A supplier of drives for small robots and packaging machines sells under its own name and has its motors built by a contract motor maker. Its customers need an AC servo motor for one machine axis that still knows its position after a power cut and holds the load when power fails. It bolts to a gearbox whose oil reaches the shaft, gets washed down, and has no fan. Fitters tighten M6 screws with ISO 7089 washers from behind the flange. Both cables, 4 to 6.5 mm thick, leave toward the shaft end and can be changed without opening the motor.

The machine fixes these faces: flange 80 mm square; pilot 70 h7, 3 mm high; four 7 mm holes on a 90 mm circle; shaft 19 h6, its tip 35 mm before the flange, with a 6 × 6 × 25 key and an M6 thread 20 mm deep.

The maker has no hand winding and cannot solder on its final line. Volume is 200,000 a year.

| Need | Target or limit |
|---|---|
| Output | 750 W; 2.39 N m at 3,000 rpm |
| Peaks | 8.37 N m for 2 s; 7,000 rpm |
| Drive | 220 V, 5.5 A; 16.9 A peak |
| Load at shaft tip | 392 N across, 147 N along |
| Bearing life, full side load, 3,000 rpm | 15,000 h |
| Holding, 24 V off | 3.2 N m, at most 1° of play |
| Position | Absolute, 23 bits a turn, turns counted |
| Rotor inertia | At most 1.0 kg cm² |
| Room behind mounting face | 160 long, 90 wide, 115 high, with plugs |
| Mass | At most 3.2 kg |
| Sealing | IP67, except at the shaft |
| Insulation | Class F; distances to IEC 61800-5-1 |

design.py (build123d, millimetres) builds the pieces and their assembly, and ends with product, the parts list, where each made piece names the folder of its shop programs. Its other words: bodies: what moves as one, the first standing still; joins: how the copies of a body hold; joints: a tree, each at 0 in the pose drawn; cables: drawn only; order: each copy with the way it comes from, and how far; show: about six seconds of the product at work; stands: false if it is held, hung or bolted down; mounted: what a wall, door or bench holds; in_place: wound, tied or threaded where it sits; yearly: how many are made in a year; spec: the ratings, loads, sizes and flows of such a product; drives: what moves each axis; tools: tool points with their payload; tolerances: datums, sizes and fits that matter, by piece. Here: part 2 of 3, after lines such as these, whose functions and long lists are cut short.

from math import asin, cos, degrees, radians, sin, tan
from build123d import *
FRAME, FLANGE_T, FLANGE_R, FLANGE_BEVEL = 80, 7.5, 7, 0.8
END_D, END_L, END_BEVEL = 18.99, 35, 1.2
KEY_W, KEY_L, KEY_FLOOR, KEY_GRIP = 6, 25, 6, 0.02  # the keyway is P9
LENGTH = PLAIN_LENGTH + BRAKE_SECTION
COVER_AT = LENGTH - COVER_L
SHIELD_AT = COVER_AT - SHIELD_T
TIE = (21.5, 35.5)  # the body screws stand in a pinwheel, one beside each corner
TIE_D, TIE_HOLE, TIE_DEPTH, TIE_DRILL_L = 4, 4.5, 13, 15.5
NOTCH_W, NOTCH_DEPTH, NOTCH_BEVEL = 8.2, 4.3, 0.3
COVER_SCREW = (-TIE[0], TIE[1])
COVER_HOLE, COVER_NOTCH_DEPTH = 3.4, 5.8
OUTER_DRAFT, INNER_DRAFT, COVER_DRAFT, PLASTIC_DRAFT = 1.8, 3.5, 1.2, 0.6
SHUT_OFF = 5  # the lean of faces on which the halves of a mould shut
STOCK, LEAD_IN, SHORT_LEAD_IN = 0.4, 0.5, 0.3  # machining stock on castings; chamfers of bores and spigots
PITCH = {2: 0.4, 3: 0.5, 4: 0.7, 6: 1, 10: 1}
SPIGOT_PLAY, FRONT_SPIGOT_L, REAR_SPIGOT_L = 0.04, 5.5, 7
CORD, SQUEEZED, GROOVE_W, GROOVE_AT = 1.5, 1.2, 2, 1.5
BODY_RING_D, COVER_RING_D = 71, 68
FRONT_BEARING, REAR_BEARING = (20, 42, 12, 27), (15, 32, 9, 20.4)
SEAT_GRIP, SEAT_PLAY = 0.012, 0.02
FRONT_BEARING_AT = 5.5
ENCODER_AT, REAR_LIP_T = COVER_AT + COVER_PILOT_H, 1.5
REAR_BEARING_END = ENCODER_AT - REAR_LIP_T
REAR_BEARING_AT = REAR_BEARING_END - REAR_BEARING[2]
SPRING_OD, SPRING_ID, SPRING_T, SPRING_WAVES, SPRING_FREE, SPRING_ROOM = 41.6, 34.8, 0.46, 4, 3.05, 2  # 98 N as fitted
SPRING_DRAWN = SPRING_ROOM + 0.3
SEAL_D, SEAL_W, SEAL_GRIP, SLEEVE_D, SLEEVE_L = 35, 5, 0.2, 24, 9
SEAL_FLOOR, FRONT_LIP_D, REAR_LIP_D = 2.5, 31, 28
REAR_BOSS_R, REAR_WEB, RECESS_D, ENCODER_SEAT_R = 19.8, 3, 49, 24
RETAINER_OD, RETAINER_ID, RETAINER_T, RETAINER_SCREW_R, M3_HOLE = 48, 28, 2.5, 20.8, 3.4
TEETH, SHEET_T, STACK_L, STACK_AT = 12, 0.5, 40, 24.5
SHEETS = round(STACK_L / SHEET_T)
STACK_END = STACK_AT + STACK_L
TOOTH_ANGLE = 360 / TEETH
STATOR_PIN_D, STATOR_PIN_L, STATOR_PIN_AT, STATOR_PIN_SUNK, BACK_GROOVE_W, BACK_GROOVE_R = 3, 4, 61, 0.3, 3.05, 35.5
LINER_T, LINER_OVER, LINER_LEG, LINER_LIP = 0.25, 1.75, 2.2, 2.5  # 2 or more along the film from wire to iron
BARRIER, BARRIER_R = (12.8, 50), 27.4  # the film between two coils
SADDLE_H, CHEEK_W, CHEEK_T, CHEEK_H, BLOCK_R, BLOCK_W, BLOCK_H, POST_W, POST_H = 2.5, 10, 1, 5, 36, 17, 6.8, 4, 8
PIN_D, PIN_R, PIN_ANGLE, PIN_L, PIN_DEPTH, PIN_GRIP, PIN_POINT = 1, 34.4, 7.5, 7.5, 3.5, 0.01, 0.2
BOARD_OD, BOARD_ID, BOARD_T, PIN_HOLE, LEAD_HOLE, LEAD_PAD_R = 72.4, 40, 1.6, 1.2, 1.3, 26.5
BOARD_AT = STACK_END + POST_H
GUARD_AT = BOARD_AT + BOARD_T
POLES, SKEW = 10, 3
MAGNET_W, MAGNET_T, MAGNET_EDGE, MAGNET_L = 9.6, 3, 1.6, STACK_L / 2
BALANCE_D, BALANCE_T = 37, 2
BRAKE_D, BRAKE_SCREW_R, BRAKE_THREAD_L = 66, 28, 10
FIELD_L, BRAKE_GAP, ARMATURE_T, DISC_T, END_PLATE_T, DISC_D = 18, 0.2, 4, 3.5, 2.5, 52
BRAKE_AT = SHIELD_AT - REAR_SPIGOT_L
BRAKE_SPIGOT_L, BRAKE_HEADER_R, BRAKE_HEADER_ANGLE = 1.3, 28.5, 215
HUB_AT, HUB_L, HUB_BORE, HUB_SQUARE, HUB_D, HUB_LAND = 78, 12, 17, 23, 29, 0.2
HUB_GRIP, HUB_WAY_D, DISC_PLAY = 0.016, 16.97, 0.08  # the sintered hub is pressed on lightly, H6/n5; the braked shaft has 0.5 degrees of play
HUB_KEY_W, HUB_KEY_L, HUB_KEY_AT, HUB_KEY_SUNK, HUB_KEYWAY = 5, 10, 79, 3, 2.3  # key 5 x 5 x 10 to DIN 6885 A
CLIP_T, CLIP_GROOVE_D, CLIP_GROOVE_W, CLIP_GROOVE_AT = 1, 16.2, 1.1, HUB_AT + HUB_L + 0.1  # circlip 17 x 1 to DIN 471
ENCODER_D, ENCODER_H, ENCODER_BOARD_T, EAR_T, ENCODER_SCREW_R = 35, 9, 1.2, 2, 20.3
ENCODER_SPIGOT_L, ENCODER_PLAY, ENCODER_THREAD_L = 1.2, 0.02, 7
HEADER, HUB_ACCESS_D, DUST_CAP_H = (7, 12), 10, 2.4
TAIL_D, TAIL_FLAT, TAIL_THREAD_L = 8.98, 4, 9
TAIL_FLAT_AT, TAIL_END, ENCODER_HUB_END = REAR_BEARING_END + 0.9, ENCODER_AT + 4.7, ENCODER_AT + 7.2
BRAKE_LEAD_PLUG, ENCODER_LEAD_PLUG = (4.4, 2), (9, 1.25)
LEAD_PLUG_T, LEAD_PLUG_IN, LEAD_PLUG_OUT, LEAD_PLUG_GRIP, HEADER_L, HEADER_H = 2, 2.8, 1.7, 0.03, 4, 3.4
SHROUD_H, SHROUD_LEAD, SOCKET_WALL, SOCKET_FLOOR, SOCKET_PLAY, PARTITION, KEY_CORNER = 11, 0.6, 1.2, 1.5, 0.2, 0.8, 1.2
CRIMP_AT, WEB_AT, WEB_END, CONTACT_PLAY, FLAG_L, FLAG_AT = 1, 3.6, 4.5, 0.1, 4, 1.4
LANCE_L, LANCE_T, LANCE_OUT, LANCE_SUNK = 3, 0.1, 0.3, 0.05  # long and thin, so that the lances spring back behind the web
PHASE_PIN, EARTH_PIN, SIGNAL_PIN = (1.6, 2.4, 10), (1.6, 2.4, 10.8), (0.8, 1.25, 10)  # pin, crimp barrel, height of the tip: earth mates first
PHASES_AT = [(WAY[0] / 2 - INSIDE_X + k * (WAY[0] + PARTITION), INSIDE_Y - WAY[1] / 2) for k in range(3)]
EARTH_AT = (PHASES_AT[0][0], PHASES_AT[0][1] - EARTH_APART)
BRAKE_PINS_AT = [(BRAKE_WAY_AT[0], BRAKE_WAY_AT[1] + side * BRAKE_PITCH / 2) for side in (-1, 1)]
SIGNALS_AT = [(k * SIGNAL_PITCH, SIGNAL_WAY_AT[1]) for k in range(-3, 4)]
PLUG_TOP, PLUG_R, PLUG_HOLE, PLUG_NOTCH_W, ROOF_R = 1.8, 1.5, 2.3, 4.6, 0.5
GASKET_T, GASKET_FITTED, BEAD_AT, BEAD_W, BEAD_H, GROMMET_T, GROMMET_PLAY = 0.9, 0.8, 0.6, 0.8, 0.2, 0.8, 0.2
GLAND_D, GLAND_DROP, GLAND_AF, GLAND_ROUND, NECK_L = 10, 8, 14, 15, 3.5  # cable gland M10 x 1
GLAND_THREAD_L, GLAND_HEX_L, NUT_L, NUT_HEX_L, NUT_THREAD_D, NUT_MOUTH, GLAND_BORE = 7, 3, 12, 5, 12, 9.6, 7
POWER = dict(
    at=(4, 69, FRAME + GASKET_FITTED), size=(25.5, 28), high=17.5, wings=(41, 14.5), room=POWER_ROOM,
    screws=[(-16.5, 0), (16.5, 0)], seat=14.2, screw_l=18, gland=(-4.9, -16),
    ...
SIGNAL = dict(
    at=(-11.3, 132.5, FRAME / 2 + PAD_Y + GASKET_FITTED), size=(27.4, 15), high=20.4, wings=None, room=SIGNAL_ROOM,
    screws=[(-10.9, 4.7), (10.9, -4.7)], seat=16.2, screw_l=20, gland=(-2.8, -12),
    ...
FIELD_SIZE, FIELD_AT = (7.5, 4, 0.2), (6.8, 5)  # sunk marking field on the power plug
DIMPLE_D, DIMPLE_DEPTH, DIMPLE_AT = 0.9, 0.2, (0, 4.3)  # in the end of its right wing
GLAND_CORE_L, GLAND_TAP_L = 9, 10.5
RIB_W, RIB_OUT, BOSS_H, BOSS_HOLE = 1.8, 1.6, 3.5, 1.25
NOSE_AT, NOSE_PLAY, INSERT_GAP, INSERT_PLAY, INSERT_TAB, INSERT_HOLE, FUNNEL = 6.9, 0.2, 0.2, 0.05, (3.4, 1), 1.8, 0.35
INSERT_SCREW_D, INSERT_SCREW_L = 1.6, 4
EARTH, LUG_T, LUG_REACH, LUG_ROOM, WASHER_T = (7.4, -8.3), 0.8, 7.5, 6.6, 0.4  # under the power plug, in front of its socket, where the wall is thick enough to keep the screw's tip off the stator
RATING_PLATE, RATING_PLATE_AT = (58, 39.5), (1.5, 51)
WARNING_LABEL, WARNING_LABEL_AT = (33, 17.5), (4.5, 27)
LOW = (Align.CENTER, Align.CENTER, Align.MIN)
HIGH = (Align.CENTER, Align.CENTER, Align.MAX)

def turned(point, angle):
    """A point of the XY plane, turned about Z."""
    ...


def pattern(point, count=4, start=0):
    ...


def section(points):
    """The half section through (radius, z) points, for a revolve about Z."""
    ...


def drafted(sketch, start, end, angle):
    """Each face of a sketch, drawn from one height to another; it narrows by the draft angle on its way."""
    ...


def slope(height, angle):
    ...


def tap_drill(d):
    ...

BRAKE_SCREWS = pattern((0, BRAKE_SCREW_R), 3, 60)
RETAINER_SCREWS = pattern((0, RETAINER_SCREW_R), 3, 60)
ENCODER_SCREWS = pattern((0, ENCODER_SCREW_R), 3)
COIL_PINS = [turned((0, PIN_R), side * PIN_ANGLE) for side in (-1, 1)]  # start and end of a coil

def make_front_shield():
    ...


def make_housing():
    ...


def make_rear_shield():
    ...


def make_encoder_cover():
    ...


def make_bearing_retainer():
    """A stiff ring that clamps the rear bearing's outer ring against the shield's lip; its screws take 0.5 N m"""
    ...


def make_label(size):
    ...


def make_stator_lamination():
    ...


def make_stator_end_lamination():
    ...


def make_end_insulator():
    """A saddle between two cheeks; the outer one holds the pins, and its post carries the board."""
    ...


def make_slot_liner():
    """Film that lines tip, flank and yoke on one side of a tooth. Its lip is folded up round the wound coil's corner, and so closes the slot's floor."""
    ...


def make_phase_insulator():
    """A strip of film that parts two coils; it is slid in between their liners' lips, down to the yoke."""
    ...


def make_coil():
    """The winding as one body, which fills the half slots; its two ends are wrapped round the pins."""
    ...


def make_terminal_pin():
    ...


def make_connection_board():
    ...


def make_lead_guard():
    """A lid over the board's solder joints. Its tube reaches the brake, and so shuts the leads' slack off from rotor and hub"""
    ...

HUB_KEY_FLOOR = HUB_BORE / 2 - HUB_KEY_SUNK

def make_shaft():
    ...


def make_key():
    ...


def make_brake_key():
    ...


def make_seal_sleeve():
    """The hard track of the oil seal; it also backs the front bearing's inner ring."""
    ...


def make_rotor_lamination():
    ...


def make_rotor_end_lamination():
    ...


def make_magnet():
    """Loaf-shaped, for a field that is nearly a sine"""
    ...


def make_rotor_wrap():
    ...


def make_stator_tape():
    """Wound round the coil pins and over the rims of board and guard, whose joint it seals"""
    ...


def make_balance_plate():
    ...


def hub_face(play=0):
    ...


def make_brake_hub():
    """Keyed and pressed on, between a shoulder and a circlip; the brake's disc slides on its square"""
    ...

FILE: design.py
# ---------------------------------------------------------------- plugs and sockets

def plug_outline(plug):
    with BuildSketch() as outline:
        Rectangle(*plug["size"])
        if plug["wings"]:
            Rectangle(*plug["wings"])
        fillet(outline.vertices(), PLUG_R)
    return outline.sketch


def gland_plane(plug):
    """The face of the plug's neck; its z points out along the gland."""
    x, angle = plug["gland"]
    way = Vector(*turned((0, -1), angle))
    return Plane(Vector(x, -plug["size"][1] / 2, plug["high"] - GLAND_DROP) + way * NECK_L, x_dir=(*turned((1, 0), angle), 0), z_dir=way)


def spanner_face():
    """A hexagon whose corners are rounded off."""
    with BuildSketch() as hexagon:
        RegularPolygon(GLAND_AF / 2, 6, major_radius=False, rotation=30)
        Circle(GLAND_ROUND / 2, mode=Mode.INTERSECT)
    return hexagon.sketch


def shroud_front(plug):
    _, depth, middle = plug["room"]
    return middle + depth / 2 - SOCKET_PLAY - plug["shroud"]


def shroud_face(plug, inset=0):
    """The socket's plan; it fills the shell's room behind the two ribs."""
    with BuildSketch() as plan:
        with Locations((0, shroud_front(plug) + plug["shroud"] / 2)):
            RectangleRounded(plug["room"][0] - 2 * (SOCKET_PLAY + inset), plug["shroud"] - 2 * inset, max(1 - inset, 0.3))
    return plan.sketch


def chamber_faces(plug, play=0):
    """The chambers round the pins, or with play the noses that enter them; a cut corner keys them."""
    with BuildSketch() as plan:
        for at, size in plug["chambers"]:
            with Locations(at):
                Rectangle(*(side - 2 * play for side in size))
        chamfer(plan.vertices().sort_by_distance((-FRAME, -FRAME, 0))[0], KEY_CORNER - play / 2)
    return plan.sketch


def guide_ribs(plug):
    """They guide the shell on the socket's front. Turned round, the plug stands on them, 11 short of home"""
    roof, front = plug["high"] - PLUG_TOP, shroud_front(plug) - SOCKET_PLAY
    with BuildSketch() as plan:
        with Locations([(side * (plug["room"][0] / 2 + (1 - RIB_OUT) / 2), front + slope(roof, PLASTIC_DRAFT)) for side in (-1, 1)]):
            Rectangle(RIB_OUT + 1, RIB_W, align=(Align.CENTER, Align.MAX))
    with BuildPart() as ribs:
        add(drafted(plan.sketch, roof, 0, PLASTIC_DRAFT))
        chamfer(ribs.edges().group_by(Axis.Z)[0].group_by(Axis.Y)[-1], LEAD_IN)
    return ribs.part


def plug_moulding(plug):
    outline, neck, ribs = plug_outline(plug), gland_plane(plug) * spanner_face(), guide_ribs(plug)
    (width, depth, middle), high, roof = plug["room"], plug["high"], plug["high"] - PLUG_TOP
    with BuildPart() as shell:
        add(drafted(outline, 0, high, PLASTIC_DRAFT))
        fillet(shell.edges().group_by(Axis.Z)[-1], 0.5)
        with BuildPart():
            extrude(neck, -3 * NECK_L)
            split(bisect_by=Plane.XZ.offset(plug["size"][1] / 2 - 1))
        with BuildSketch():
            with Locations((0, middle)):
                RectangleRounded(width, depth, 1)
            with Locations(plug["cored"]):
                RectangleRounded(*plug["core"], 1)
        extrude(amount=roof, taper=PLASTIC_DRAFT, mode=Mode.SUBTRACT)
        fillet(shell.edges().filter_by_position(Axis.Z, roof - 0.01, roof + 0.01), ROOF_R)
        # Lead-in, guide ribs, and the boss for the contact insert's screw
        with BuildSketch():
            with Locations((0, middle)):
                RectangleRounded(width + 2 * LEAD_IN, depth + 2 * LEAD_IN, 1 + LEAD_IN)
        extrude(amount=2 * LEAD_IN, taper=45, mode=Mode.SUBTRACT)
        add(ribs)
        with BuildSketch(Plane.XY.offset(roof)):
            with Locations(plug["boss"][0]):
                RectangleRounded(*plug["boss"][1], 1.5)
        extrude(amount=-BOSS_H, taper=PLASTIC_DRAFT)
        with Locations((*plug["insert_screw"], roof)):
            Cylinder(BOSS_HOLE / 2, BOSS_H, align=HIGH, mode=Mode.SUBTRACT)
        # The screws' heads lie in notches: at the ends of the wings, or in two corners
        with BuildSketch(Plane.XY.offset(high)):
            for x, y in plug["screws"]:
                reach = (PLUG_NOTCH_W * x / abs(x), PLUG_NOTCH_W * y / abs(y) if y else 0)
                with Locations((x + reach[0] / 2, y + reach[1] / 2)):
                    RectangleRounded(PLUG_NOTCH_W + abs(reach[0]), PLUG_NOTCH_W + abs(reach[1]), PLUG_NOTCH_W / 2 - 0.3)
        extrude(amount=plug["seat"] - high, taper=1, mode=Mode.SUBTRACT)
        with BuildSketch():
            with Locations(plug["screws"]):
                Circle(PLUG_HOLE / 2)
        extrude(amount=plug["seat"], taper=-PLASTIC_DRAFT, mode=Mode.SUBTRACT)
        with BuildSketch(gland_plane(plug)):
            Circle(tap_drill(GLAND_D) / 2 - 0.1)
        extrude(amount=-GLAND_CORE_L, taper=1, mode=Mode.SUBTRACT)
        if plug["wings"]:
            with Locations((FIELD_AT[0], -plug["size"][1] / 2, FIELD_AT[1])):
                Box(FIELD_SIZE[0], 2 * FIELD_SIZE[2], FIELD_SIZE[1], mode=Mode.SUBTRACT)
            with Locations(Location((plug["wings"][0] / 2, *DIMPLE_AT), (0, 90, 0))):
                Cylinder(DIMPLE_D / 2, 2 * DIMPLE_DEPTH, mode=Mode.SUBTRACT)
    return shell.part


def make_plug_shell(plug):
    moulding = plug_moulding(plug)
    with BuildPart() as shell:
        add(moulding)
        with Locations(gland_plane(plug)):
            Cylinder(GLAND_D / 2, GLAND_TAP_L, align=HIGH, mode=Mode.SUBTRACT)
    return shell.part


def flag_window():
    """The way out for the earth pin's flag, across Y at the pin's axis; its sides lean, and lead the flag in from below"""
    width, height = EARTH_PIN[1] + CONTACT_PLAY, 2 * FLAG_AT
    with BuildSketch(Plane.XZ.offset(-EARTH_AT[1])) as window:
        with Locations((EARTH_AT[0], 0)):
            Trapezoid(width + 2 * slope(height, SHUT_OFF), height, 90 - SHUT_OFF, align=(Align.CENTER, Align.MIN))
    return window.sketch


def make_socket(plug):
    """A shroud round the pins, with a chamber for each phase and for earth; an empty way parts the brake's pins from them"""
    outline, inside, chambers, window = shroud_face(plug), shroud_face(plug, SOCKET_WALL), chamber_faces(plug), flag_window()
    with BuildPart() as socket:
        extrude(outline, SHROUD_H, taper=PLASTIC_DRAFT)
        chamfer(socket.edges().group_by(Axis.Z)[-1], SHROUD_LEAD)
        add(drafted(chambers, SHROUD_H, WEB_END, PLASTIC_DRAFT), mode=Mode.SUBTRACT)
        # The screws stand on a foot, or in a well beside the chambers
        if plug["foot"]:
            with BuildSketch():
                with Locations((0, shroud_front(plug) - plug["foot"][1])):
                    RectangleRounded(plug["foot"][0], plug["foot"][1] + 1, 0.8, align=(Align.CENTER, Align.MIN))
            extrude(amount=SOCKET_FLOOR)
        else:
            with BuildSketch(mode=Mode.PRIVATE) as well:
                add(inside)
                for at, size in plug["chambers"]:
                    with Locations(at):
                        Rectangle(*(side + 2 * PARTITION for side in size), mode=Mode.SUBTRACT)
            add(drafted(well.sketch, SHROUD_H, SOCKET_FLOOR, PLASTIC_DRAFT), mode=Mode.SUBTRACT)
        with Locations(plug["socket_screws"]):
            Hole(PLUG_HOLE / 2)
        for at, (pin, barrel, _) in plug["contacts"]:
            with Locations(at):
                Cylinder((barrel + CONTACT_PLAY) / 2, WEB_AT, align=LOW, mode=Mode.SUBTRACT)
                Hole((pin + CONTACT_PLAY) / 2)
        if plug is POWER:
            extrude(window, FLAG_L, mode=Mode.SUBTRACT)
    return socket.part


def make_gasket(plug):
    """Lies under socket and shell together. A bead seals on the shell's rim, inside its screws, and a grommet lines the lead slot"""
    (width, depth, middle), outline, (slot_l, slot_w, slot_y) = plug["room"], plug_outline(plug), plug["slot"]
    with BuildPart() as gasket:
        with BuildSketch():
            add(outline)
            with Locations(plug["screws"] + plug["socket_screws"]):
                Circle(PLUG_HOLE / 2, mode=Mode.SUBTRACT)
            if plug is POWER:
                with Locations(EARTH):
                    Circle(LUG_ROOM / 2, mode=Mode.SUBTRACT)
                    RectangleRounded(LUG_REACH + 0.5, LUG_ROOM / 2, 0.5, align=(Align.MAX, Align.CENTER), mode=Mode.SUBTRACT)
        extrude(amount=GASKET_T)
        with BuildSketch():
            with Locations((0, slot_y)):
                SlotOverall(slot_l - GROMMET_PLAY, slot_w - GROMMET_PLAY)
        extrude(amount=-plug["grommet"])
        chamfer(gasket.edges().group_by(Axis.Z)[0], SHORT_LEAD_IN)
        with BuildSketch():
            with Locations((0, slot_y)):
                SlotOverall(slot_l - 2 * GROMMET_T, slot_w - 2 * GROMMET_T)
        extrude(amount=plug["grommet"], both=True, mode=Mode.SUBTRACT)
        with BuildSketch(Plane.XY.offset(GASKET_T)):
            with Locations((0, middle)):
                for reach, mode in ((BEAD_AT + BEAD_W, Mode.ADD), (BEAD_AT, Mode.SUBTRACT)):
                    RectangleRounded(width + 2 * reach, depth + 2 * reach, 1 + reach, mode=mode)
        extrude(amount=BEAD_H)
        chamfer(gasket.edges().group_by(Axis.Z)[-1], 0.9 * BEAD_H)
    return gasket.part


# ---------------------------------------------------------------- bought parts

def make_contact(kind):
    """Crimped on its lead and pushed in from below, until its shoulder meets the socket's web and two lances spring out over it"""
    pin, barrel, tip = kind
    r, shoulder, catch = pin / 2, WEB_AT, WEB_END + CONTACT_PLAY / 2
    root = r - LANCE_SUNK
    with BuildPart() as contact:
        revolve(section([(0, CRIMP_AT), (barrel / 2, CRIMP_AT), (barrel / 2, shoulder), (r, shoulder), (r, tip - r / 2), (r / 2, tip), (0, tip)]), Axis.Z)
        # Each lance folds into a pocket of its own length
        with Locations((0, 0, catch + LANCE_L)), PolarLocations(root - LANCE_T, 2, 90):
            Box(r, pin / 2, catch + LANCE_L - WEB_END, align=(Align.MIN, Align.CENTER, Align.MAX), mode=Mode.SUBTRACT)
        with BuildSketch(Plane.YZ):
            Polygon((r + LANCE_OUT - LANCE_T, catch), (r + LANCE_OUT, catch), (root, catch + LANCE_L), (root - LANCE_T, catch + LANCE_L), align=None)
            mirror(about=Plane.YZ)
        extrude(amount=pin / 5, both=True)
        if kind is EARTH_PIN:
            with Locations(Location((0, 0, FLAG_AT), (90, 0, 0))):
                Cylinder(barrel / 2 - 0.1, FLAG_L, align=LOW)
    return contact.part


def make_plug_insert(plug):
    """Female crimp contacts in their carrier. The cable is led through the gland and out of the shell, and wired to it there; then one screw holds it"""
    head, noses, (entries, core) = shroud_face(plug, INSERT_PLAY), chamber_faces(plug, NOSE_PLAY), plug["entries"]
    foot, top, (x, y), (tab_w, tab_t) = SHROUD_H + INSERT_GAP, plug["high"] - PLUG_TOP, plug["insert_screw"], INSERT_TAB
    with BuildPart() as insert:
        extrude(Pos(0, 0, foot) * head, top - foot)
        chamfer(insert.edges().group_by(Axis.Z)[-1], ROOF_R)
        extrude(Pos(0, 0, foot) * noses, foot - NOSE_AT, dir=(0, 0, -1))
        chamfer(insert.edges().group_by(Axis.Z)[0], SHORT_LEAD_IN)
        for at, (pin, _, _) in plug["contacts"]:
            with Locations((*at, NOSE_AT)):
                Cylinder(pin / 2, SHROUD_H + LEAD_IN - NOSE_AT, align=LOW, mode=Mode.SUBTRACT)
                Cone(pin / 2 + FUNNEL, 0, pin + 2 * FUNNEL, align=LOW, mode=Mode.SUBTRACT)
        with Locations([Location((entry, shroud_front(plug), foot + 1.8), (90, 0, 0)) for entry in entries]):
            Cylinder(core / 2, 2 * core, mode=Mode.SUBTRACT)
        with Locations((x, y - tab_w / 2, top - BOSS_H)):
            Box(tab_w, 1.5 * tab_w, tab_t, align=(Align.CENTER, Align.MIN, Align.MAX))
        with Locations((*plug["boss"][0], top)):
            Box(*(side + INSERT_GAP for side in plug["boss"][1]), BOSS_H, align=HIGH, mode=Mode.SUBTRACT)
        with Locations((x, y)):
            Hole(INSERT_HOLE / 2)
    return insert.part


def lead_plug_face(width, grip=0):
    """The section of a lead's plug, whose rib keys it, on the XZ plane."""
    with BuildSketch(Plane.XZ) as face:
        Rectangle(width + grip, LEAD_PLUG_T + grip)
        with Locations((width / 4, LEAD_PLUG_T / 2)):
            Rectangle(0.8, 0.6)
    return face.sketch


def make_lead_plug(kind):
    """It goes in toward -Y"""
    face = lead_plug_face(kind[0], LEAD_PLUG_GRIP)
    with BuildPart() as plug:
        extrude(face, LEAD_PLUG_IN)
        chamfer(plug.edges().group_by(Axis.Y)[0].group_by(Axis.Z)[0], SHORT_LEAD_IN)
        Box(kind[0] + 1, LEAD_PLUG_OUT, HEADER_H - 0.4, align=(Align.CENTER, Align.MIN, Align.CENTER))
    return plug.part


def lead_header(kind):
    face = lead_plug_face(kind[0])
    with BuildPart() as header:
        Box(kind[0] + 1.2, HEADER_L, HEADER_H, align=(Align.CENTER, Align.MAX, Align.CENTER))
        extrude(face, LEAD_PLUG_IN + 0.2, mode=Mode.SUBTRACT)
    return header.part


def make_stator_pin():
    """A slotted spring pin"""
    with BuildPart() as pin:
        Cylinder(STATOR_PIN_D / 2 + 0.01, STATOR_PIN_L, align=HIGH)
        chamfer(pin.edges().filter_by(GeomType.CIRCLE), SHORT_LEAD_IN)
        Hole(STATOR_PIN_D / 2 - 0.6)
        Box(0.2, STATOR_PIN_D, STATOR_PIN_L, align=(Align.CENTER, Align.MIN, Align.MAX), mode=Mode.SUBTRACT)
    return pin.part


def make_gland_body():
    hexagon = spanner_face()
    with BuildPart() as body:
        extrude(hexagon, GLAND_HEX_L)
        Cylinder(GLAND_D / 2, GLAND_THREAD_L, align=HIGH)
        Cylinder(NUT_THREAD_D / 2, GLAND_HEX_L + 5, align=LOW)
        Hole(GLAND_BORE / 2)
    return body.part


def make_gland_nut():
    hexagon, r, end = spanner_face(), GLAND_ROUND / 2, GLAND_HEX_L + NUT_L
    with BuildPart() as nut:
        with Locations((0, 0, GLAND_HEX_L)):
            Cylinder(r, NUT_L - NUT_HEX_L, align=LOW)
        extrude(Pos(0, 0, end) * hexagon, -NUT_HEX_L)
        revolve(section([(GLAND_AF / 2 - 0.2, end), (r + 1, end), (r + 1, end - 1.5)]), Axis.Z, mode=Mode.SUBTRACT)
        revolve(section([(0, 0), (NUT_THREAD_D / 2, 0), (NUT_THREAD_D / 2, end - 2.5), (NUT_MOUTH / 2, end - 1.2), (NUT_MOUTH / 2, end), (0, end)]), Axis.Z, mode=Mode.SUBTRACT)
    return nut.part


def make_gland_insert():
    """A rubber sleeve with four sealing ribs."""
    start, end = GLAND_HEX_L + 5, GLAND_HEX_L + NUT_L - 1.2
    step = (end - start) / 8
    with BuildPart() as insert:
        revolve(section([(NUT_THREAD_D / 2, start), (NUT_THREAD_D / 2, end - 1.3), (NUT_MOUTH / 2, end), *[(3.5 if k % 2 else 4.1, end - k * step) for k in range(9)]]), Axis.Z)
    return insert.part


def make_earth_lug():
    with BuildPart() as lug:
        with BuildSketch():
            Circle(2.75)
            Rectangle(LUG_REACH, 2.6, align=(Align.MAX, Align.CENTER))
            Circle(1.6, mode=Mode.SUBTRACT)
        extrude(amount=LUG_T)
        with BuildSketch(Plane.YZ.offset(-LUG_REACH)):
            with Locations((0, 1.4)):
                Circle(1.2)
        extrude(amount=4)
    return lug.part


def make_lock_washer():
    """Its teeth bite into housing and lug"""
    with BuildPart() as washer:
        with BuildSketch():
            Circle(3)
            Circle(1.6, mode=Mode.SUBTRACT)
            with PolarLocations(3, 9):
                Rectangle(1.6, 0.4, mode=Mode.SUBTRACT)
        extrude(amount=WASHER_T)
    return washer.part


def make_circlip():
    r = CLIP_GROOVE_D / 2
    with BuildPart() as clip:
        with BuildSketch():
            with Locations((0.5, 0)):
                Circle(r + 1.8)
            with Locations((-r - 1.3, 0)):
                RectangleRounded(4.6, 8, 1.5)
            Circle(r, mode=Mode.SUBTRACT)
            Rectangle(2 * r, 1.6, align=(Align.MAX, Align.CENTER), mode=Mode.SUBTRACT)
            with Locations((-r - 1.8, -2.4), (-r - 1.8, 2.4)):
                Circle(0.85, mode=Mode.SUBTRACT)
        extrude(amount=CLIP_T)
    return clip.part


def ball_track(bearing, play=0):
    """The ring that the balls sweep, on the XZ plane."""
    bore, outside, width, _ = bearing
    with BuildSketch(Plane.XZ) as track:
        with Locations(((bore + outside) / 4, width / 2)):
            Circle(0.14 * (outside - bore) + play)
    return track.sketch


def make_inner_ring(bearing):
    bore, _, width, shoulder = bearing
    track = ball_track(bearing, 0.02)
    with BuildPart() as ring:
        Cylinder(shoulder / 2, width, align=LOW)
        Hole(bore / 2)
        revolve(track, Axis.Z, mode=Mode.SUBTRACT)
    return ring.part


def make_outer_ring(bearing):
    """With its balls and seals, which lie a little under the faces."""
    _, outside, width, shoulder = bearing
    r, rim, inner, track = outside / 2, outside * 0.42, shoulder / 2 + 0.05, ball_track(bearing)
    with BuildPart() as ring:
        revolve(section([(inner, 0.3), (rim, 0.3), (rim, 0), (r - 0.3, 0), (r, 0.3), (r, width - 0.3), (r - 0.3, width), (rim, width), (rim, width - 0.3), (inner, width - 0.3)]), Axis.Z)
        revolve(track, Axis.Z)
    return ring.part


def make_wave_spring():
    rise = (SPRING_DRAWN - SPRING_T) / 2
    rims = [Edge.make_spline([Vector(*turned((d / 2, 0), a), rise * (1 + cos(radians(SPRING_WAVES * a)))) for a in range(0, 360, 15)], periodic=True) for d in (SPRING_ID, SPRING_OD)]
    with BuildPart() as spring:
        add(Solid.extrude(Face.make_surface_from_curves(*rims), (0, 0, SPRING_T)))
    return spring.part


def make_oil_seal():
    """Its cup, with the sprung lip, opens toward +Z; it is fitted with that side out, toward the gearbox's oil."""
    r, lip = (SEAL_D + SEAL_GRIP) / 2, SLEEVE_D / 2
    with BuildPart() as seal:
        revolve(section([
            (r - 0.4, 0), (r, 0.4), (r, SEAL_W), (r - 0.8, SEAL_W), (r - 1.1, SEAL_W - 0.5), (r - 1.7, SEAL_W - 0.5), (r - 1.7, 2), (lip + 1.5, 2), (lip + 1.5, 4.4), (lip + 0.5, 4.4),
            (lip - 0.15, 3.6), (lip + 0.5, 2.4), (lip, 1.2), (lip + 0.5, 0.9), (r - 2.8, 0.9), (r - 2.2, 0)]), Axis.Z)
        with Locations((0, 0, 3.4)):
            Torus(lip + 1.7, 0.55)
    return seal.part


def make_o_ring(bore):
    with BuildPart() as ring:
        Torus((bore + CORD) / 2, CORD / 2)
    return ring.part


DISC_AT = -FIELD_L - BRAKE_GAP - ARMATURE_T - DISC_T
BRAKE_HEADER = Rot(0, 0, BRAKE_HEADER_ANGLE) * Pos(0, BRAKE_HEADER_R, DISC_AT - END_PLATE_T - HEADER_H / 2) * Rot(0, 0, -90)
ENCODER_HEADER = Pos(*HEADER, ENCODER_H + ENCODER_BOARD_T + HEADER_H / 2)


def make_brake():
    """Field, armature and end plate on three spacers; springs press the armature on the disc until the coil pulls it off.
    The coil ends in a keyed header on the end plate"""
    header, spigot = lead_header(BRAKE_LEAD_PLUG), (RECESS_D - SPIGOT_PLAY) / 2
    with BuildPart() as brake:
        Cylinder(BRAKE_D / 2, FIELD_L, align=HIGH)
        revolve(section([(spigot - 1.5, 0), (spigot, 0), (spigot, BRAKE_SPIGOT_L - SHORT_LEAD_IN), (spigot - SHORT_LEAD_IN, BRAKE_SPIGOT_L), (spigot - 1.5, BRAKE_SPIGOT_L)]), Axis.Z)
        Hole(11.5)
        for start, thickness in ((DISC_AT + DISC_T, ARMATURE_T), (DISC_AT - END_PLATE_T, END_PLATE_T)):
            with BuildSketch(Plane.XY.offset(start)):
                Circle(BRAKE_D / 2)
                Circle(HUB_D / 2 + 1.5, mode=Mode.SUBTRACT)
            extrude(amount=thickness)
        with Locations((0, 0, DISC_AT)), PolarLocations(BRAKE_D / 2 - 3.5, 3, 90):
            Cylinder(2.5, -DISC_AT - FIELD_L, align=LOW)
        with Locations(BRAKE_SCREWS):
            Hole(TIE_D / 2, BRAKE_THREAD_L)
        add(BRAKE_HEADER * header)
    return brake.part


def make_brake_disc():
    square, mouth = hub_face(DISC_PLAY), hub_face(DISC_PLAY + 2 * LEAD_IN)
    with BuildPart() as disc:
        with BuildSketch(Plane.XY.offset(DISC_AT + 0.03)):
            Circle(DISC_D / 2)
            add(square, mode=Mode.SUBTRACT)
        extrude(amount=DISC_T - 0.06)
        extrude(Pos(0, 0, DISC_AT) * mouth, 2 * LEAD_IN, taper=45, mode=Mode.SUBTRACT)
    return disc.part


def make_encoder_body():
    """A cup with three ears, a spigot for the shield's register, and the light source under the disc"""
    with BuildPart() as body:
        r, spigot, end = ENCODER_D / 2, (REAR_LIP_D - ENCODER_PLAY) / 2, -ENCODER_SPIGOT_L
        revolve(section([
            (10, end), (spigot - SHORT_LEAD_IN, end), (spigot, end + SHORT_LEAD_IN), (spigot, 0), (r, 0), (r, ENCODER_H), (r - 2, ENCODER_H), (r - 2, EAR_T), (10, EAR_T)]), Axis.Z)
        with BuildSketch():
            with PolarLocations(ENCODER_SCREW_R - 1, 3, 90):
                RectangleRounded(8, 7, 2.5)
            with Locations(ENCODER_SCREWS):
                Circle(M3_HOLE / 2, mode=Mode.SUBTRACT)
        extrude(amount=EAR_T)
        with Locations((0, -12.5, EAR_T)):
            Cylinder(2, 3, align=LOW)
        with Locations((0, 0, EAR_T)), Locations(ENCODER_SCREWS):
            Cylinder(3, ENCODER_H, align=LOW, mode=Mode.SUBTRACT)
    return body.part


def make_encoder_board():
    """With its sensor, its processor and a keyed header for seven wires"""
    header = lead_header(ENCODER_LEAD_PLUG)
    with BuildPart() as board:
        with BuildSketch(Plane.XY.offset(ENCODER_H)):
            Circle(ENCODER_D / 2)
            Circle(HUB_ACCESS_D / 2, mode=Mode.SUBTRACT)
            with Locations(ENCODER_SCREWS):
                Circle(3.2, mode=Mode.SUBTRACT)
        extrude(amount=ENCODER_BOARD_T)
        with Locations((0, -12.5, ENCODER_H)):
            Box(5, 4, 1, align=HIGH)
        with Locations((0, 0, ENCODER_H + ENCODER_BOARD_T)):
            with Locations((-10, 2), (1, -11)):
                Box(7, 7, 1, align=LOW)
        add(ENCODER_HEADER * header)
    return board.part


def make_dust_cap():
    """Closes the encoder over the hub's screw, so that nothing turns beside the leads"""
    r, end = HUB_ACCESS_D / 2 + 0.02, -ENCODER_BOARD_T
    with BuildPart() as cap:
        revolve(section([
            (r - 0.8, end), (r - SHORT_LEAD_IN, end), (r, end + SHORT_LEAD_IN), (r, 0), (r + 1, 0), (r + 1, 0.8), (r, DUST_CAP_H), (0, DUST_CAP_H),
            (0, DUST_CAP_H - 0.8), (r - 0.8, DUST_CAP_H - 0.8)]), Axis.Z)
    return cap.part


def make_encoder_disc():
    """The hub bears on the rear bearing's inner ring, and carries the glass disc"""
    end, floor = ENCODER_HUB_END - REAR_BEARING_END, TAIL_END - REAR_BEARING_END + 0.5
    with BuildPart() as hub:
        revolve(section([(0, 0), (9.2, 0), (9.2, 2), (7, 2), (7, end - 1.6), (14.5, end - 1.6), (14.5, end - 0.8), (7, end - 0.8), (7, end), (0, end)]), Axis.Z)
        Cylinder(TAIL_D / 2 + 0.01, 1.2, align=LOW, mode=Mode.SUBTRACT)
        with BuildSketch():
            Circle(TAIL_D / 2 + 0.01)
            with Locations((TAIL_FLAT + 0.03, 0)):
                Rectangle(2, TAIL_D, align=(Align.MIN, Align.CENTER), mode=Mode.SUBTRACT)
        extrude(amount=floor, mode=Mode.SUBTRACT)
        Hole(TIE_HOLE / 2)
    return hub.part


CAP_HEADS = {3: (5.5, 2.5), 4: (7, 3)}  # ISO 4762: head, key
PAN_HEADS = {1.6: (3, 1.3), 2: (4, 1.6), 3: (5.6, 2.4)}  # ISO 7045, and the screw for plastics: head, height


def shank(d, length):
    return [(0, -length), (0.38 * d, -length), (d / 2, 0.12 * d - length), (d / 2, 0)]


def make_cap_screw(d, length):
    head, key = CAP_HEADS[d]
    with BuildPart() as screw:
        revolve(section([*shank(d, length), (head / 2, 0), (head / 2, 0.9 * d), (0.45 * head, d), (0, d)]), Axis.Z)
        with BuildSketch(Plane.XY.offset(d)):
            RegularPolygon(key / 2, 6, major_radius=False)
        extrude(amount=-0.55 * d, mode=Mode.SUBTRACT)
    return screw.part


def make_pan_screw(d, length):
    head, height = PAN_HEADS[d]
    with BuildPart() as screw:
        revolve(section([*shank(d, length), (head / 2, 0), (head / 2, 0.45 * height), (0.42 * head, 0.8 * height), (0.29 * head, height), (0, height)]), Axis.Z)
        with BuildSketch(Plane.XY.offset(height)):
            Rectangle(head / 2, head / 8)
            Rectangle(head / 8, head / 2)
        extrude(amount=-0.6 * height, mode=Mode.SUBTRACT)
    return screw.part


# ---------------------------------------------------------------- places

MOTOR = Plane((0, 0, FRAME / 2), x_dir=(-1, 0, 0), z_dir=(0, 1, 0)).location
FLIP = Rot(0, 180, 0)
STACK_MIDDLE = STACK_AT + STACK_L / 2
TOOTH_TURNS = [k * TOOTH_ANGLE for k in range(TEETH)]
PACK_SHEETS, PACK_TURNS = SHEETS // 2, (SKEW / 2, -SKEW / 2)


def station(z, angle=0, point=(0, 0)):
    """A place on the motor's axis, z behind the flange, turned by an angle and then moved off the axis."""
    return MOTOR * Rot(0, 0, angle) * Pos(*point, z)


def on_plug(plug, point=(0, 0), z=0):
    return Pos(plug["at"]) * Pos(*point, z)


PLUGS = (POWER, SIGNAL)
PACKS = (station(STACK_AT), station(STACK_END) * Rot(180, 0, 0))
BRAKE_PLUG_AT, ENCODER_PLUG_AT = station(BRAKE_AT) * BRAKE_HEADER, station(ENCODER_AT) * ENCODER_HEADER

if __name__ == "__main__":
    stator_lamination, rotor_lamination, magnet = make_stator_lamination(), make_rotor_lamination(), make_magnet()
    stator_end, rotor_end = make_stator_end_lamination(), make_rotor_end_lamination()
    insulator, liner, barrier, coil, terminal_pin = make_end_insulator(), make_slot_liner(), make_phase_insulator(), make_coil(), make_terminal_pin()
    balance_plate, phase_pin, contact_pin, body_ring = make_balance_plate(), make_contact(PHASE_PIN), make_contact(SIGNAL_PIN), make_o_ring(BODY_RING_D)
    gland_body, gland_nut, gland_insert = make_gland_body(), make_gland_nut(), make_gland_insert()
    front_screw, rear_screw, brake_screw, cover_screw = make_cap_screw(4, 12), make_cap_screw(4, 16), make_cap_screw(4, 20), make_cap_screw(3, 18)
    retainer_screw, encoder_screw, socket_screw, insert_screw = make_pan_screw(3, 14), make_pan_screw(3, 8), make_pan_screw(2, 5), make_pan_screw(INSERT_SCREW_D, INSERT_SCREW_L)
    plug_screw, encoder_plug_screw = (make_pan_screw(2, plug["screw_l"]) for plug in PLUGS)
    glands = [on_plug(plug) * gland_plane(plug).location for plug in PLUGS]
    assembly = Compound(children=[
        station(FLANGE_T) * make_housing(),  # Housing-1
        station(0) * make_front_shield(),  # Front shield-1
        station(SHIELD_AT) * make_rear_shield(),  # Rear shield-1
        station(COVER_AT) * make_encoder_cover(),  # Encoder cover-1
        *[station(NOTCH_DEPTH, 0, p) * FLIP * front_screw for p in pattern(TIE)],  # Front screw
        *[station(COVER_AT, 0, p) * rear_screw for p in pattern(TIE)],  # Rear screw

        *[station(LENGTH - COVER_NOTCH_DEPTH, 0, p) * cover_screw for p in pattern(COVER_SCREW)],  # Cover screw
        station(FLANGE_T + GROOVE_AT + GROOVE_W / 2) * body_ring,  # Body O-ring-1
        station(SHIELD_AT - GROOVE_AT - GROOVE_W / 2) * body_ring,  # Body O-ring-2
        station(COVER_AT + SQUEEZED / 2) * make_o_ring(COVER_RING_D),  # Cover O-ring-1
        station(SEAL_FLOOR) * FLIP * make_oil_seal(),  # Oil seal-1
        station(FRONT_BEARING_AT - (SPRING_ROOM + SPRING_DRAWN) / 2) * make_wave_spring(),  # Wave spring-1
        station(FRONT_BEARING_AT) * make_outer_ring(FRONT_BEARING),  # Front bearing outer ring-1
        station(FRONT_BEARING_AT) * make_inner_ring(FRONT_BEARING),  # Front bearing inner ring-1
        station(REAR_BEARING_AT) * make_outer_ring(REAR_BEARING),  # Rear bearing outer ring-1
        station(REAR_BEARING_AT) * make_inner_ring(REAR_BEARING),  # Rear bearing inner ring-1
        station(REAR_BEARING_AT - RETAINER_T) * make_bearing_retainer(),  # Bearing retainer-1
        *[station(ENCODER_AT, 0, p) * retainer_screw for p in RETAINER_SCREWS],  # Retainer screw
        *[station(STACK_AT + k * SHEET_T, a) * stator_lamination for a in TOOTH_TURNS for k in range(SHEETS - 1)],  # Stator lamination
        *[station(STACK_END - SHEET_T, a) * stator_end for a in TOOTH_TURNS],  # Stator end lamination
        *[place * insulator for a in TOOTH_TURNS for place in (station(STACK_AT, a) * FLIP, station(STACK_END, a))],  # End insulator
        *[station(STACK_MIDDLE, a) * side * liner for a in TOOTH_TURNS for side in (Location(), FLIP)],  # Slot liner
        *[station(STACK_MIDDLE, a) * coil for a in TOOTH_TURNS],  # Coil
        *[station(STACK_MIDDLE, a + TOOTH_ANGLE / 2, (-LINER_T / 2, BARRIER_R)) * Plane.YZ.location * barrier for a in TOOTH_TURNS],  # Phase insulator
        *[station(STACK_END + BLOCK_H - PIN_DEPTH, a, p) * terminal_pin for a in TOOTH_TURNS for p in COIL_PINS],  # Terminal pin
        station(BOARD_AT) * make_connection_board(),  # Connection board-1
        station(GUARD_AT) * make_lead_guard(),  # Lead guard-1
        station(STACK_END) * make_stator_tape(),  # Stator tape-1
        Location((0, STATOR_PIN_AT, FRAME - STATOR_PIN_SUNK)) * make_stator_pin(),  # Stator pin-1
        station(0) * make_shaft(),  # Shaft-1
        station(-END_L, 0, (KEY_FLOOR, 0)) * make_key(),  # Key-1
        station(FRONT_BEARING_AT - SLEEVE_L) * make_seal_sleeve(),  # Seal sleeve-1
        *[station(z) * balance_plate for z in (STACK_AT - BALANCE_T, STACK_END)],  # Balance plate
        *[at * Pos(0, 0, k * SHEET_T) * rotor_lamination for at in PACKS for k in range(PACK_SHEETS - 1)],  # Rotor lamination
        *[at * Pos(0, 0, MAGNET_L - SHEET_T) * rotor_end for at in PACKS],  # Rotor end lamination
        *[station(STACK_AT + row * MAGNET_L, PACK_TURNS[row] + k * 360 / POLES) * magnet for row in (0, 1) for k in range(POLES)],  # Magnet
        station(STACK_AT) * make_rotor_wrap(),  # Rotor wrap-1
        station(HUB_KEY_AT, 0, (HUB_KEY_FLOOR, 0)) * make_brake_key(),  # Brake key-1
        station(HUB_AT) * make_brake_hub(),  # Brake hub-1
        station(CLIP_GROOVE_AT + CLIP_GROOVE_W - CLIP_T) * make_circlip(),  # Circlip-1
        station(BRAKE_AT) * make_brake(),  # Brake-1
        station(BRAKE_AT) * make_brake_disc(),  # Brake disc-1
        *[station(COVER_AT, 0, p) * brake_screw for p in BRAKE_SCREWS],  # Brake screw
        BRAKE_PLUG_AT * make_lead_plug(BRAKE_LEAD_PLUG),  # Brake lead plug-1
        station(ENCODER_AT) * make_encoder_body(),  # Encoder body-1
        station(ENCODER_AT) * make_encoder_board(),  # Encoder board-1
        station(REAR_BEARING_END) * make_encoder_disc(),  # Encoder disc-1
        station(ENCODER_HUB_END) * make_cap_screw(4, 10),  # Hub screw-1
        *[station(ENCODER_AT + EAR_T, 0, p) * encoder_screw for p in ENCODER_SCREWS],  # Encoder screw
        station(ENCODER_AT + ENCODER_H + ENCODER_BOARD_T) * make_dust_cap(),  # Dust cap-1
        ENCODER_PLUG_AT * make_lead_plug(ENCODER_LEAD_PLUG),  # Encoder lead plug-1
        on_plug(POWER, EARTH, -GASKET_FITTED) * make_lock_washer(),  # Earth washer-1
        on_plug(POWER, EARTH, WASHER_T - GASKET_FITTED) * make_earth_lug(),  # Earth lug-1
        on_plug(POWER, EARTH, WASHER_T + LUG_T - GASKET_FITTED) * make_pan_screw(3, 5),  # Earth screw-1
        on_plug(POWER, z=-(GASKET_T + GASKET_FITTED) / 2) * make_gasket(POWER),  # Power gasket-1
        on_plug(SIGNAL, z=-(GASKET_T + GASKET_FITTED) / 2) * make_gasket(SIGNAL),  # Encoder gasket-1
        on_plug(POWER) * make_socket(POWER),  # Power socket-1
        on_plug(SIGNAL) * make_socket(SIGNAL),  # Encoder socket-1
        on_plug(POWER, EARTH_AT) * make_contact(EARTH_PIN),  # Earth pin-1
        *[on_plug(POWER, p) * phase_pin for p in PHASES_AT],  # Phase pin
        *[on_plug(plug, p) * contact_pin for plug, points in zip(PLUGS, (BRAKE_PINS_AT, SIGNALS_AT)) for p in points],  # Contact pin
        *[on_plug(plug, p, SOCKET_FLOOR) * socket_screw for plug in PLUGS for p in plug["socket_screws"]],  # Socket screw
        on_plug(POWER) * make_plug_insert(POWER),  # Power plug insert-1
        on_plug(SIGNAL) * make_plug_insert(SIGNAL),  # Encoder plug insert-1
        *[on_plug(plug, plug["insert_screw"], plug["high"] - PLUG_TOP - BOSS_H - INSERT_TAB[1]) * FLIP * insert_screw for plug in PLUGS],  # Insert screw
        on_plug(POWER) * make_plug_shell(POWER),  # Power plug shell-1
        on_plug(SIGNAL) * make_plug_shell(SIGNAL),  # Encoder plug shell-1
        *[on_plug(POWER, p, POWER["seat"]) * plug_screw for p in POWER["screws"]],  # Plug screw
        *[on_plug(SIGNAL, p, SIGNAL["seat"]) * encoder_plug_screw for p in SIGNAL["screws"]],  # Encoder plug screw
        *[place * gland_body for place in glands],  # Gland body
        *[place * gland_insert for place in glands],  # Gland insert
        *[place * gland_nut for place in glands],  # Gland nut
        Plane.YZ.location * Pos(RATING_PLATE_AT[1], FRAME / 2 + RATING_PLATE_AT[0], FRAME / 2) * make_label(RATING_PLATE),  # Rating plate-1
        Location((*WARNING_LABEL_AT, FRAME)) * make_label(WARNING_LABEL),  # Warning label-1
    ])


# ---------------------------------------------------------------- product

def made(name, material, finish, **more):
    return {name: {"folder": name.lower().replace(" ", "_"), "material": material, "finish": finish, **more}}


def bought(name, what, finish=None, **more):
    return {name: {"bought": what, **({"finish": finish} if finish else {}), **more}}


def copies(name, count, first=1):
    return [f"{name}-{k}" for k in range(first, first + count)]


def thread(male, d, start, end):
    return {"male": male, "d": d, "pitch": PITCH[d], "from": list(start), "to": list(end)}


def skin(d, z):
    """A point of a round piece, on that diameter and at that height."""
    return [0, d / 2, z]


def fit(d, z, band):
    return {"at": skin(d, z), "size": band}


def put(what, way, travel):
    return {"put": [what] if isinstance(what, str) else what, "from": list(way), "travel": travel}


def place(z, point=(0, 0), angle=0):
    return list(station(z, angle, point).position)


FRONT, REAR, UP, DOWN = (0, -1, 0), (0, 1, 0), (0, 0, 1), (0, 0, -1)
BLACK_PAINT, BLACK_PLASTIC = "#323234 paint", "#303032 plastic"
BRAKE = "spring-applied holding brake 66 mm, 3.2 N m, 24 V 10 W, with 2-way header"
ENCODER = "optical kit encoder 35 mm, absolute, 23 bit multi-turn, 5 V 0.5 W"
GLAND = "cable gland M10 x 1, polyamide, IP67, for cable of 4 to 6.5"


def outward(angle):
    x, y = turned((0, 1), angle)
    return -x, 0, y


def pack(name, k, sheets):
    """The sheets of one pack, with its end sheet last."""
    return [*copies(f"{name} lamination", sheets - 1, k * (sheets - 1) + 1), f"{name} end lamination-{k + 1}"]


def interlocks(sheets):
    return [[a, b, "press"] for a, b in zip(sheets, sheets[1:])]


def stacked(sheets, way):
    """These steps happen in the die."""
    return [{"put": [sheets[0]]}, *(put(sheet, way, 2) for sheet in sheets[1:])]


def tooth(k):
    """The copies of one wound tooth: sheets, insulators, liners, pins, coil."""
    return pack("Stator", k, SHEETS), *(copies(name, 2, 2 * k + 1) for name in ("End insulator", "Slot liner", "Terminal pin")), f"Coil-{k + 1}"


def tooth_joins(k):
    sheets, insulators, liners, pins, coil = tooth(k)
    return [
        *interlocks(sheets),
        [insulators[0], sheets[0], "glue"], [insulators[1], sheets[-1], "glue"], *([liner, coil, "glue"] for liner in liners), *([coil, end, "glue"] for end in insulators),
        [f"Phase insulator-{k + 1}", liners[1], "glue"],
        *([pin, other, how] for pin in pins for other, how in ((insulators[1], "press"), (coil, "solder"), ("Connection board-1", "solder")))]


def tooth_steps(k):
    sheets, insulators, liners, pins, coil = tooth(k)
    return {"group": f"tooth {k + 1}", "steps": [
        *stacked(sheets, REAR),
        put(insulators[0], FRONT, 10), put(insulators[1], REAR, 10),
        put(liners[0], outward(TOOTH_TURNS[k] - 90), 10), put(liners[1], outward(TOOTH_TURNS[k] + 90), 10),
        put(pins, REAR, 10), {"put": [coil], "in_place": "wound"}]}


def socket_steps(name, k, pins):
    """The crimped pins come out through the grommet and are snapped into the socket; their slack is drawn back from inside, in view."""
    return [
        put(f"{name} gasket-1", UP, 20),
        {"group": f"{name} socket", "steps": [{"put": [f"{name} socket-1"]}, put(pins, DOWN, 15)]},
        put(f"@{name} socket", UP, 15), put(copies("Socket screw", 2, 2 * k - 1), UP, 20)]


def plug_steps(plug, name, k, screw):
    way = gland_plane(plug).z_dir
    return [
        {"group": f"{name} plug", "steps": [
            {"put": [f"{name} plug shell-1"]}, put(f"{name} plug insert-1", DOWN, 20), put(f"Insert screw-{k}", DOWN, 20),
            put([f"Gland body-{k}", f"Gland insert-{k}", f"Gland nut-{k}"], way, 15)]},
        put(f"@{name} plug", UP, 20), put(copies(screw, 2), UP, 25)]


def pin_tail(plug, point):
    return list(on_plug(plug, point, CRIMP_AT).position)


def plug_mouth(at):
    """The way out of a header."""
    return tuple(Plane(at).y_dir)


def plug_tail(at, across):
    return list((at * Pos(across, LEAD_PLUG_OUT, 0)).position)


def lead(d, colour, *points):
    return {"d": d, "finish": f"{colour} plastic", "through": [["frame", list(at), list(way)] for at, way in points]}


def around(z, r, angle, sense):
    """A point on a circle about the axis, at an angle from the top toward +x, and the way along that circle."""
    return place(z, (0, r), angle), outward(angle + 90 * sense)


def phase_lead(at, angle, colour, side, rise):
    """From its pad through a loop behind the guard, which lets the socket be lifted to take its pins, and up through the grommet."""
    tail, inner, outer = pin_tail(POWER, at), 22.4, 32
    z, end, turn = GUARD_AT + rise, degrees(asin(tail[0] / outer)), angle + 44 * side
    return lead(1.4, colour, (place(GUARD_AT, (0, LEAD_PAD_R), angle), REAR), around(z, LEAD_PAD_R - 0.8, angle + side * degrees(rise / LEAD_PAD_R), side), around(z, inner, turn, side),
                (place(z, (0, (inner + outer) / 2), turn + 10 * side), outward(turn + 10 * side)), around(z, outer, turn, -side), around(z, outer, end + 10 * side, -side),
                ((tail[0], (tail[1] + z) / 2, tail[2] - 5), (0, (tail[1] - z) / 8, 1)), (tail, UP))


def earth_lead():
    """Crimped to pin and lug on the bench; the lug is screwed down in the open, after the socket."""
    pin, lug = on_plug(POWER, (EARTH_AT[0], EARTH_AT[1] - FLAG_L), FLAG_AT), on_plug(POWER, (EARTH[0] - LUG_REACH, EARTH[1]), 1)
    return lead(1.4, "green", (lug.position, (-1, 0, 0)), (pin.position, REAR))


def brake_lead(k):
    """From the brake's plug half round the guard's tube, which lets it be plugged in with the rear end 55 out, and up through the grommet."""
    tail, start = pin_tail(POWER, BRAKE_PINS_AT[k]), plug_tail(BRAKE_PLUG_AT, (k - 0.5) * BRAKE_LEAD_PLUG[1])
    z, r = GUARD_AT + 3.1 + 1.2 * k, 34.5
    return lead(1, "yellow", (start, plug_mouth(BRAKE_PLUG_AT)), *(around(z, r, angle, -1) for angle in (150, 110, 70, 26)), ((tail[0], z - 0.1, tail[2] - 6), UP), (tail, UP))


def encoder_lead(k, colour):
    """From its plug once round the encoder, which lets it be plugged in with the cover held aside, and up through the grommet."""
    start, tail = plug_tail(ENCODER_PLUG_AT, (3 - k) * ENCODER_LEAD_PLUG[1]), pin_tail(SIGNAL, SIGNALS_AT[k])
    top, z = start[1], start[1] + 1 - k
    mouth = (SIGNAL["at"][0] + 0.8 * (tail[0] - SIGNAL["at"][0]), tail[1], tail[2] - SIGNAL["grommet"] - 2.5)
    return lead(0.8, colour, (start, UP), around(top, 25 - ENCODER_LEAD_PLUG[1] * k, 15, 1), *(around(z, 23, angle, 1) for angle in range(60, 301, 60)), (mouth, UP), (tail, UP))


POWER_PINS = ["Earth pin-1", *copies("Phase pin", len(PHASES_AT)), *copies("Contact pin", len(BRAKE_PINS_AT))]
SIGNAL_PINS = copies("Contact pin", len(SIGNALS_AT), len(BRAKE_PINS_AT) + 1)
CORES, MAGNETS = [pack("Rotor", k, PACK_SHEETS) for k in (0, 1)], copies("Magnet", 2 * POLES)
CORE = CORES[0] + CORES[1]
JOURNALS = [(bearing[0] + SEAT_GRIP, at + bearing[2] / 2) for bearing, at in ((FRONT_BEARING, FRONT_BEARING_AT), (REAR_BEARING, REAR_BEARING_AT))]

product = {
    "name": "AC servo motor, 750 W, 80 mm flange, with holding brake",
    "yearly": 200000,
    "pieces": {
        **made("Front shield", "aluminium A380", "aluminium"),
        **made("Housing", "aluminium 6061-T6", BLACK_PAINT),
        **made("Rear shield", "aluminium A380", BLACK_PAINT),
        **made("Encoder cover", "aluminium A380", BLACK_PAINT),
        **made("Bearing retainer", "structural steel S355", "zinc steel"),
        **made("Stator lamination", "electrical steel M400-50A", "steel"),
        **made("Stator end lamination", "electrical steel M400-50A", "steel"),
        **made("End insulator", "PET-GF30 V0, class F", "#e6dcc0 plastic"),
        **made("Slot liner", "PET film with aramid paper, class F", "#f0ead6 plastic", set=True),
        **made("Phase insulator", "PET film with aramid paper, class F", "#f0ead6 plastic"),
        **made("Terminal pin", "brass C260", "tin"),
        **made("Connection board", "FR4 of class F (FR5)", "green plastic"),
        **made("Lead guard", "PET-GF30 V0, class F", "#e6dcc0 plastic"),
        **made("Shaft", "steel C45", "steel"),
        **made("Seal sleeve", "bearing steel 100Cr6", "steel"),
        **made("Rotor lamination", "electrical steel M400-50A", "steel"),
        **made("Rotor end lamination", "electrical steel M400-50A", "steel"),
        **made("Balance plate", "aluminium 5052-H32", "aluminium"),
        **made("Brake hub", "sintered steel", "steel"),
        **made("Power plug shell", "PA6-GF30 V0", BLACK_PLASTIC),
        **made("Encoder plug shell", "PA6-GF30 V0", BLACK_PLASTIC),
        **made("Power socket", "PET-GF30 V0, class F", BLACK_PLASTIC),
        **made("Encoder socket", "PET-GF30 V0, class F", BLACK_PLASTIC),
        **made("Power gasket", "rubber NBR", "black rubber"),
        **made("Encoder gasket", "rubber NBR", "black rubber"),
        **made("Rating plate", "PET", "#e6e6e8 plastic"),
        **made("Warning label", "PET", "white plastic"),
        **bought("Coil", "enamelled copper winding wire 0.6, class F, 92 turns", "copper", material="copper", grams=26),
        **bought("Magnet", "NdFeB magnet N48SH, loaf segment 9.6 x 3 x 20, nickel plated", "nickel", material="NdFeB", grams=3.7),
        **bought("Rotor wrap", "glass banding tape with epoxy resin, 0.25 as cured", "#d8cf9a plastic", material="glass fibre", grams=2),
        **bought("Stator tape", "polyimide tape 12 wide, class H, three turns", "#c8861e plastic", material="polyimide", grams=0.6),
        # Both bearings are greased for life, with non-contact seals and C3 play; balls and seals are drawn with the outer ring
        **bought("Front bearing outer ring", "BEARING 6004"),
        **bought("Front bearing inner ring", "BEARING 6004"),
        **bought("Rear bearing outer ring", "BEARING 6002"),
        **bought("Rear bearing inner ring", "BEARING 6002"),
        **bought("Wave spring", f"wave spring for a 42 mm bearing, {SPRING_FREE} free, 98 N at {SPRING_ROOM}", "steel", material="spring steel", grams=1.5, flexible=True),
        **bought("Oil seal", "radial shaft seal 24 x 35 x 5, FKM", "black rubber", material="rubber FKM", grams=6),
        **bought("Body O-ring", f"ORING {BODY_RING_D}x{CORD}"),
        **bought("Cover O-ring", f"ORING {COVER_RING_D}x{CORD}"),
        **bought("Brake", BRAKE, "zinc steel", material="steel", grams=460, threads=[thread(False, TIE_D, (*p, 0), (*p, -BRAKE_THREAD_L)) for p in BRAKE_SCREWS]),
        **bought("Brake disc", BRAKE, "#5a4632 plastic", material="friction lining", grams=11),
        **bought("Key", "parallel key DIN 6885 AB 6 x 6 x 25", "blackened steel", material="steel C45", grams=6.9),
        **bought("Brake key", "parallel key DIN 6885 A 5 x 5 x 10", "steel", material="steel C45", grams=1.8),
        **bought("Circlip", "circlip DIN 471 17 x 1", "blackened steel", material="spring steel", grams=0.8, flexible=True),
        **bought("Stator pin", f"spring pin ISO 8752 {STATOR_PIN_D} x {STATOR_PIN_L}", "blackened steel", material="spring steel", grams=0.15),
        **bought("Encoder body", ENCODER, BLACK_PLASTIC, material="PPS-GF40", grams=7),
        **bought("Encoder board", ENCODER, "green plastic", material="FR4", grams=4),
        **bought("Encoder disc", ENCODER, "aluminium", material="aluminium", grams=4),
        **bought("Dust cap", f"push-in dust cap for a {HUB_ACCESS_D} mm hole", BLACK_PLASTIC, material="PA6", grams=0.2),
        **bought("Brake lead plug", "keyed crimp plug, 2-way, pitch 2, 100 V 2 A", "white plastic", material="PA6", grams=0.1),
        **bought("Encoder lead plug", "keyed crimp plug, 7-way, pitch 1.25, 50 V 1 A", "white plastic", material="PA6", grams=0.1),
        **bought("Phase pin", "crimp pin contact size 16 (1.6 mm), snap-in, gilded, 20 A", "gold", material="phosphor bronze", grams=0.15),
        **bought("Earth pin", "flag crimp pin contact size 16 (1.6 mm), first to mate, snap-in, gilded, 20 A", "gold", material="phosphor bronze", grams=0.25),
        **bought("Contact pin", "crimp pin contact size 22 (0.8 mm), snap-in, gilded, 3 A", "gold", material="phosphor bronze", grams=0.05),
        **bought("Power plug insert", "female crimp contact insert, 3 + PE of size 16 for 250 V 20 A, and 2 of size 22 for 30 V 3 A", "grey plastic", material="PBT-GF30 V0", grams=3),
        **bought("Encoder plug insert", "female crimp contact insert, 7 of size 22, pitch 1.8, 30 V 1 A", "grey plastic", material="PBT-GF30 V0", grams=1.5),
        **bought("Gland body", GLAND, BLACK_PLASTIC, material="PA6", grams=1, threads=[thread(True, GLAND_D, (0, 0, 0), (0, 0, -GLAND_THREAD_L))]),
        **bought("Gland nut", GLAND, BLACK_PLASTIC, material="PA6", grams=1),
        **bought("Gland insert", GLAND, "black rubber", material="rubber NBR", grams=0.4),
        **bought("Earth lug", "ring terminal M3 for 0.75 mm2, tinned copper", "tin", material="copper", grams=0.3),
        **bought("Earth washer", "serrated lock washer DIN 6798 A 3.2", "zinc steel", material="spring steel", grams=0.05),
        # All screws come with a thread-locking patch, which their names leave out
        **bought("Front screw", "ISO4762 M4x12", "blackened steel"),
        **bought("Rear screw", "ISO4762 M4x16", "blackened steel"),
        **bought("Brake screw", "ISO4762 M4x20", "blackened steel"),
        **bought("Hub screw", "ISO4762 M4x10", "blackened steel"),
        **bought("Cover screw", "ISO4762 M3x18", "blackened steel"),
        **bought("Retainer screw", "ISO7045 M3x14"),
        **bought("Encoder screw", "ISO7045 M3x8"),
        **bought("Earth screw", "ISO7045 M3x5"),
        **bought("Socket screw", "ISO7045 M2x5"),
        **bought("Plug screw", f"ISO7045 M2x{POWER['screw_l']}"),
        **bought("Encoder plug screw", f"ISO7045 M2x{SIGNAL['screw_l']}"),
        **bought("Insert screw", f"TAPPING {INSERT_SCREW_D}x{INSERT_SCREW_L}"),
    },
    "bodies": {
        "frame": ["Housing-1"],
        "rotor": ["Shaft-1", "Key-1", "Seal sleeve-1", *copies("Balance plate", 2), *CORE, *MAGNETS, "Rotor wrap-1", "Brake key-1", "Brake hub-1", "Circlip-1", "Brake disc-1",
                  "Front bearing inner ring-1", "Rear bearing inner ring-1", "Encoder disc-1", "Hub screw-1"],
    },
    "joins": [
        *(join for k in range(TEETH) for join in tooth_joins(k)),
        # The twelve teeth are one ring, shrunk into the housing at 150 C on a film of retaining adhesive
        [f"Stator lamination-{SHEETS // 2 + 1}", "Housing-1", "press"],
        ["Stator pin-1", "Housing-1", "press"],
        *(join for core in CORES for join in interlocks(core)),
        *([name, "Shaft-1", "press"] for name in (
            "Key-1", "Brake key-1", "Brake hub-1", "Seal sleeve-1", *copies("Balance plate", 2), *CORE, "Front bearing inner ring-1", "Rear bearing inner ring-1")),
        *([name, CORES[k // POLES][PACK_SHEETS // 2], "glue"] for k, name in enumerate(MAGNETS)),
        *(["Rotor wrap-1", name, "glue"] for name in MAGNETS),
        ["Balance plate-1", CORES[0][0], "glue"], ["Balance plate-2", CORES[1][0], "glue"],  # with the magnets' adhesive
        ["Stator tape-1", "Connection board-1", "glue"], ["Stator tape-1", "Lead guard-1", "glue"],
        ["Oil seal-1", "Front shield-1", "press"],
        *([pin, "Power socket-1", "snap"] for pin in POWER_PINS),
        *([pin, "Encoder socket-1", "snap"] for pin in SIGNAL_PINS),
        ["Brake lead plug-1", "Brake-1", "press"], ["Encoder lead plug-1", "Encoder board-1", "press"], ["Dust cap-1", "Encoder board-1", "press"],
        ["Rating plate-1", "Housing-1", "glue"],
        ["Warning label-1", "Housing-1", "glue"],
    ],
    "joints": [{"name": "shaft", "type": "hinge", "on": "frame", "moves": "rotor", "at": place(FRONT_BEARING_AT), "axis": list(FRONT)}],
    "drives": [{"joint": "shaft", "by": ["Coil-1", "Magnet-1"], "rated": 2.39, "peak": 8.37, "speed": 7000 * 6, "brake": True}],
    "tools": [{"on": "Shaft-1", "at": place(-END_L), "payload_kg": 40}],
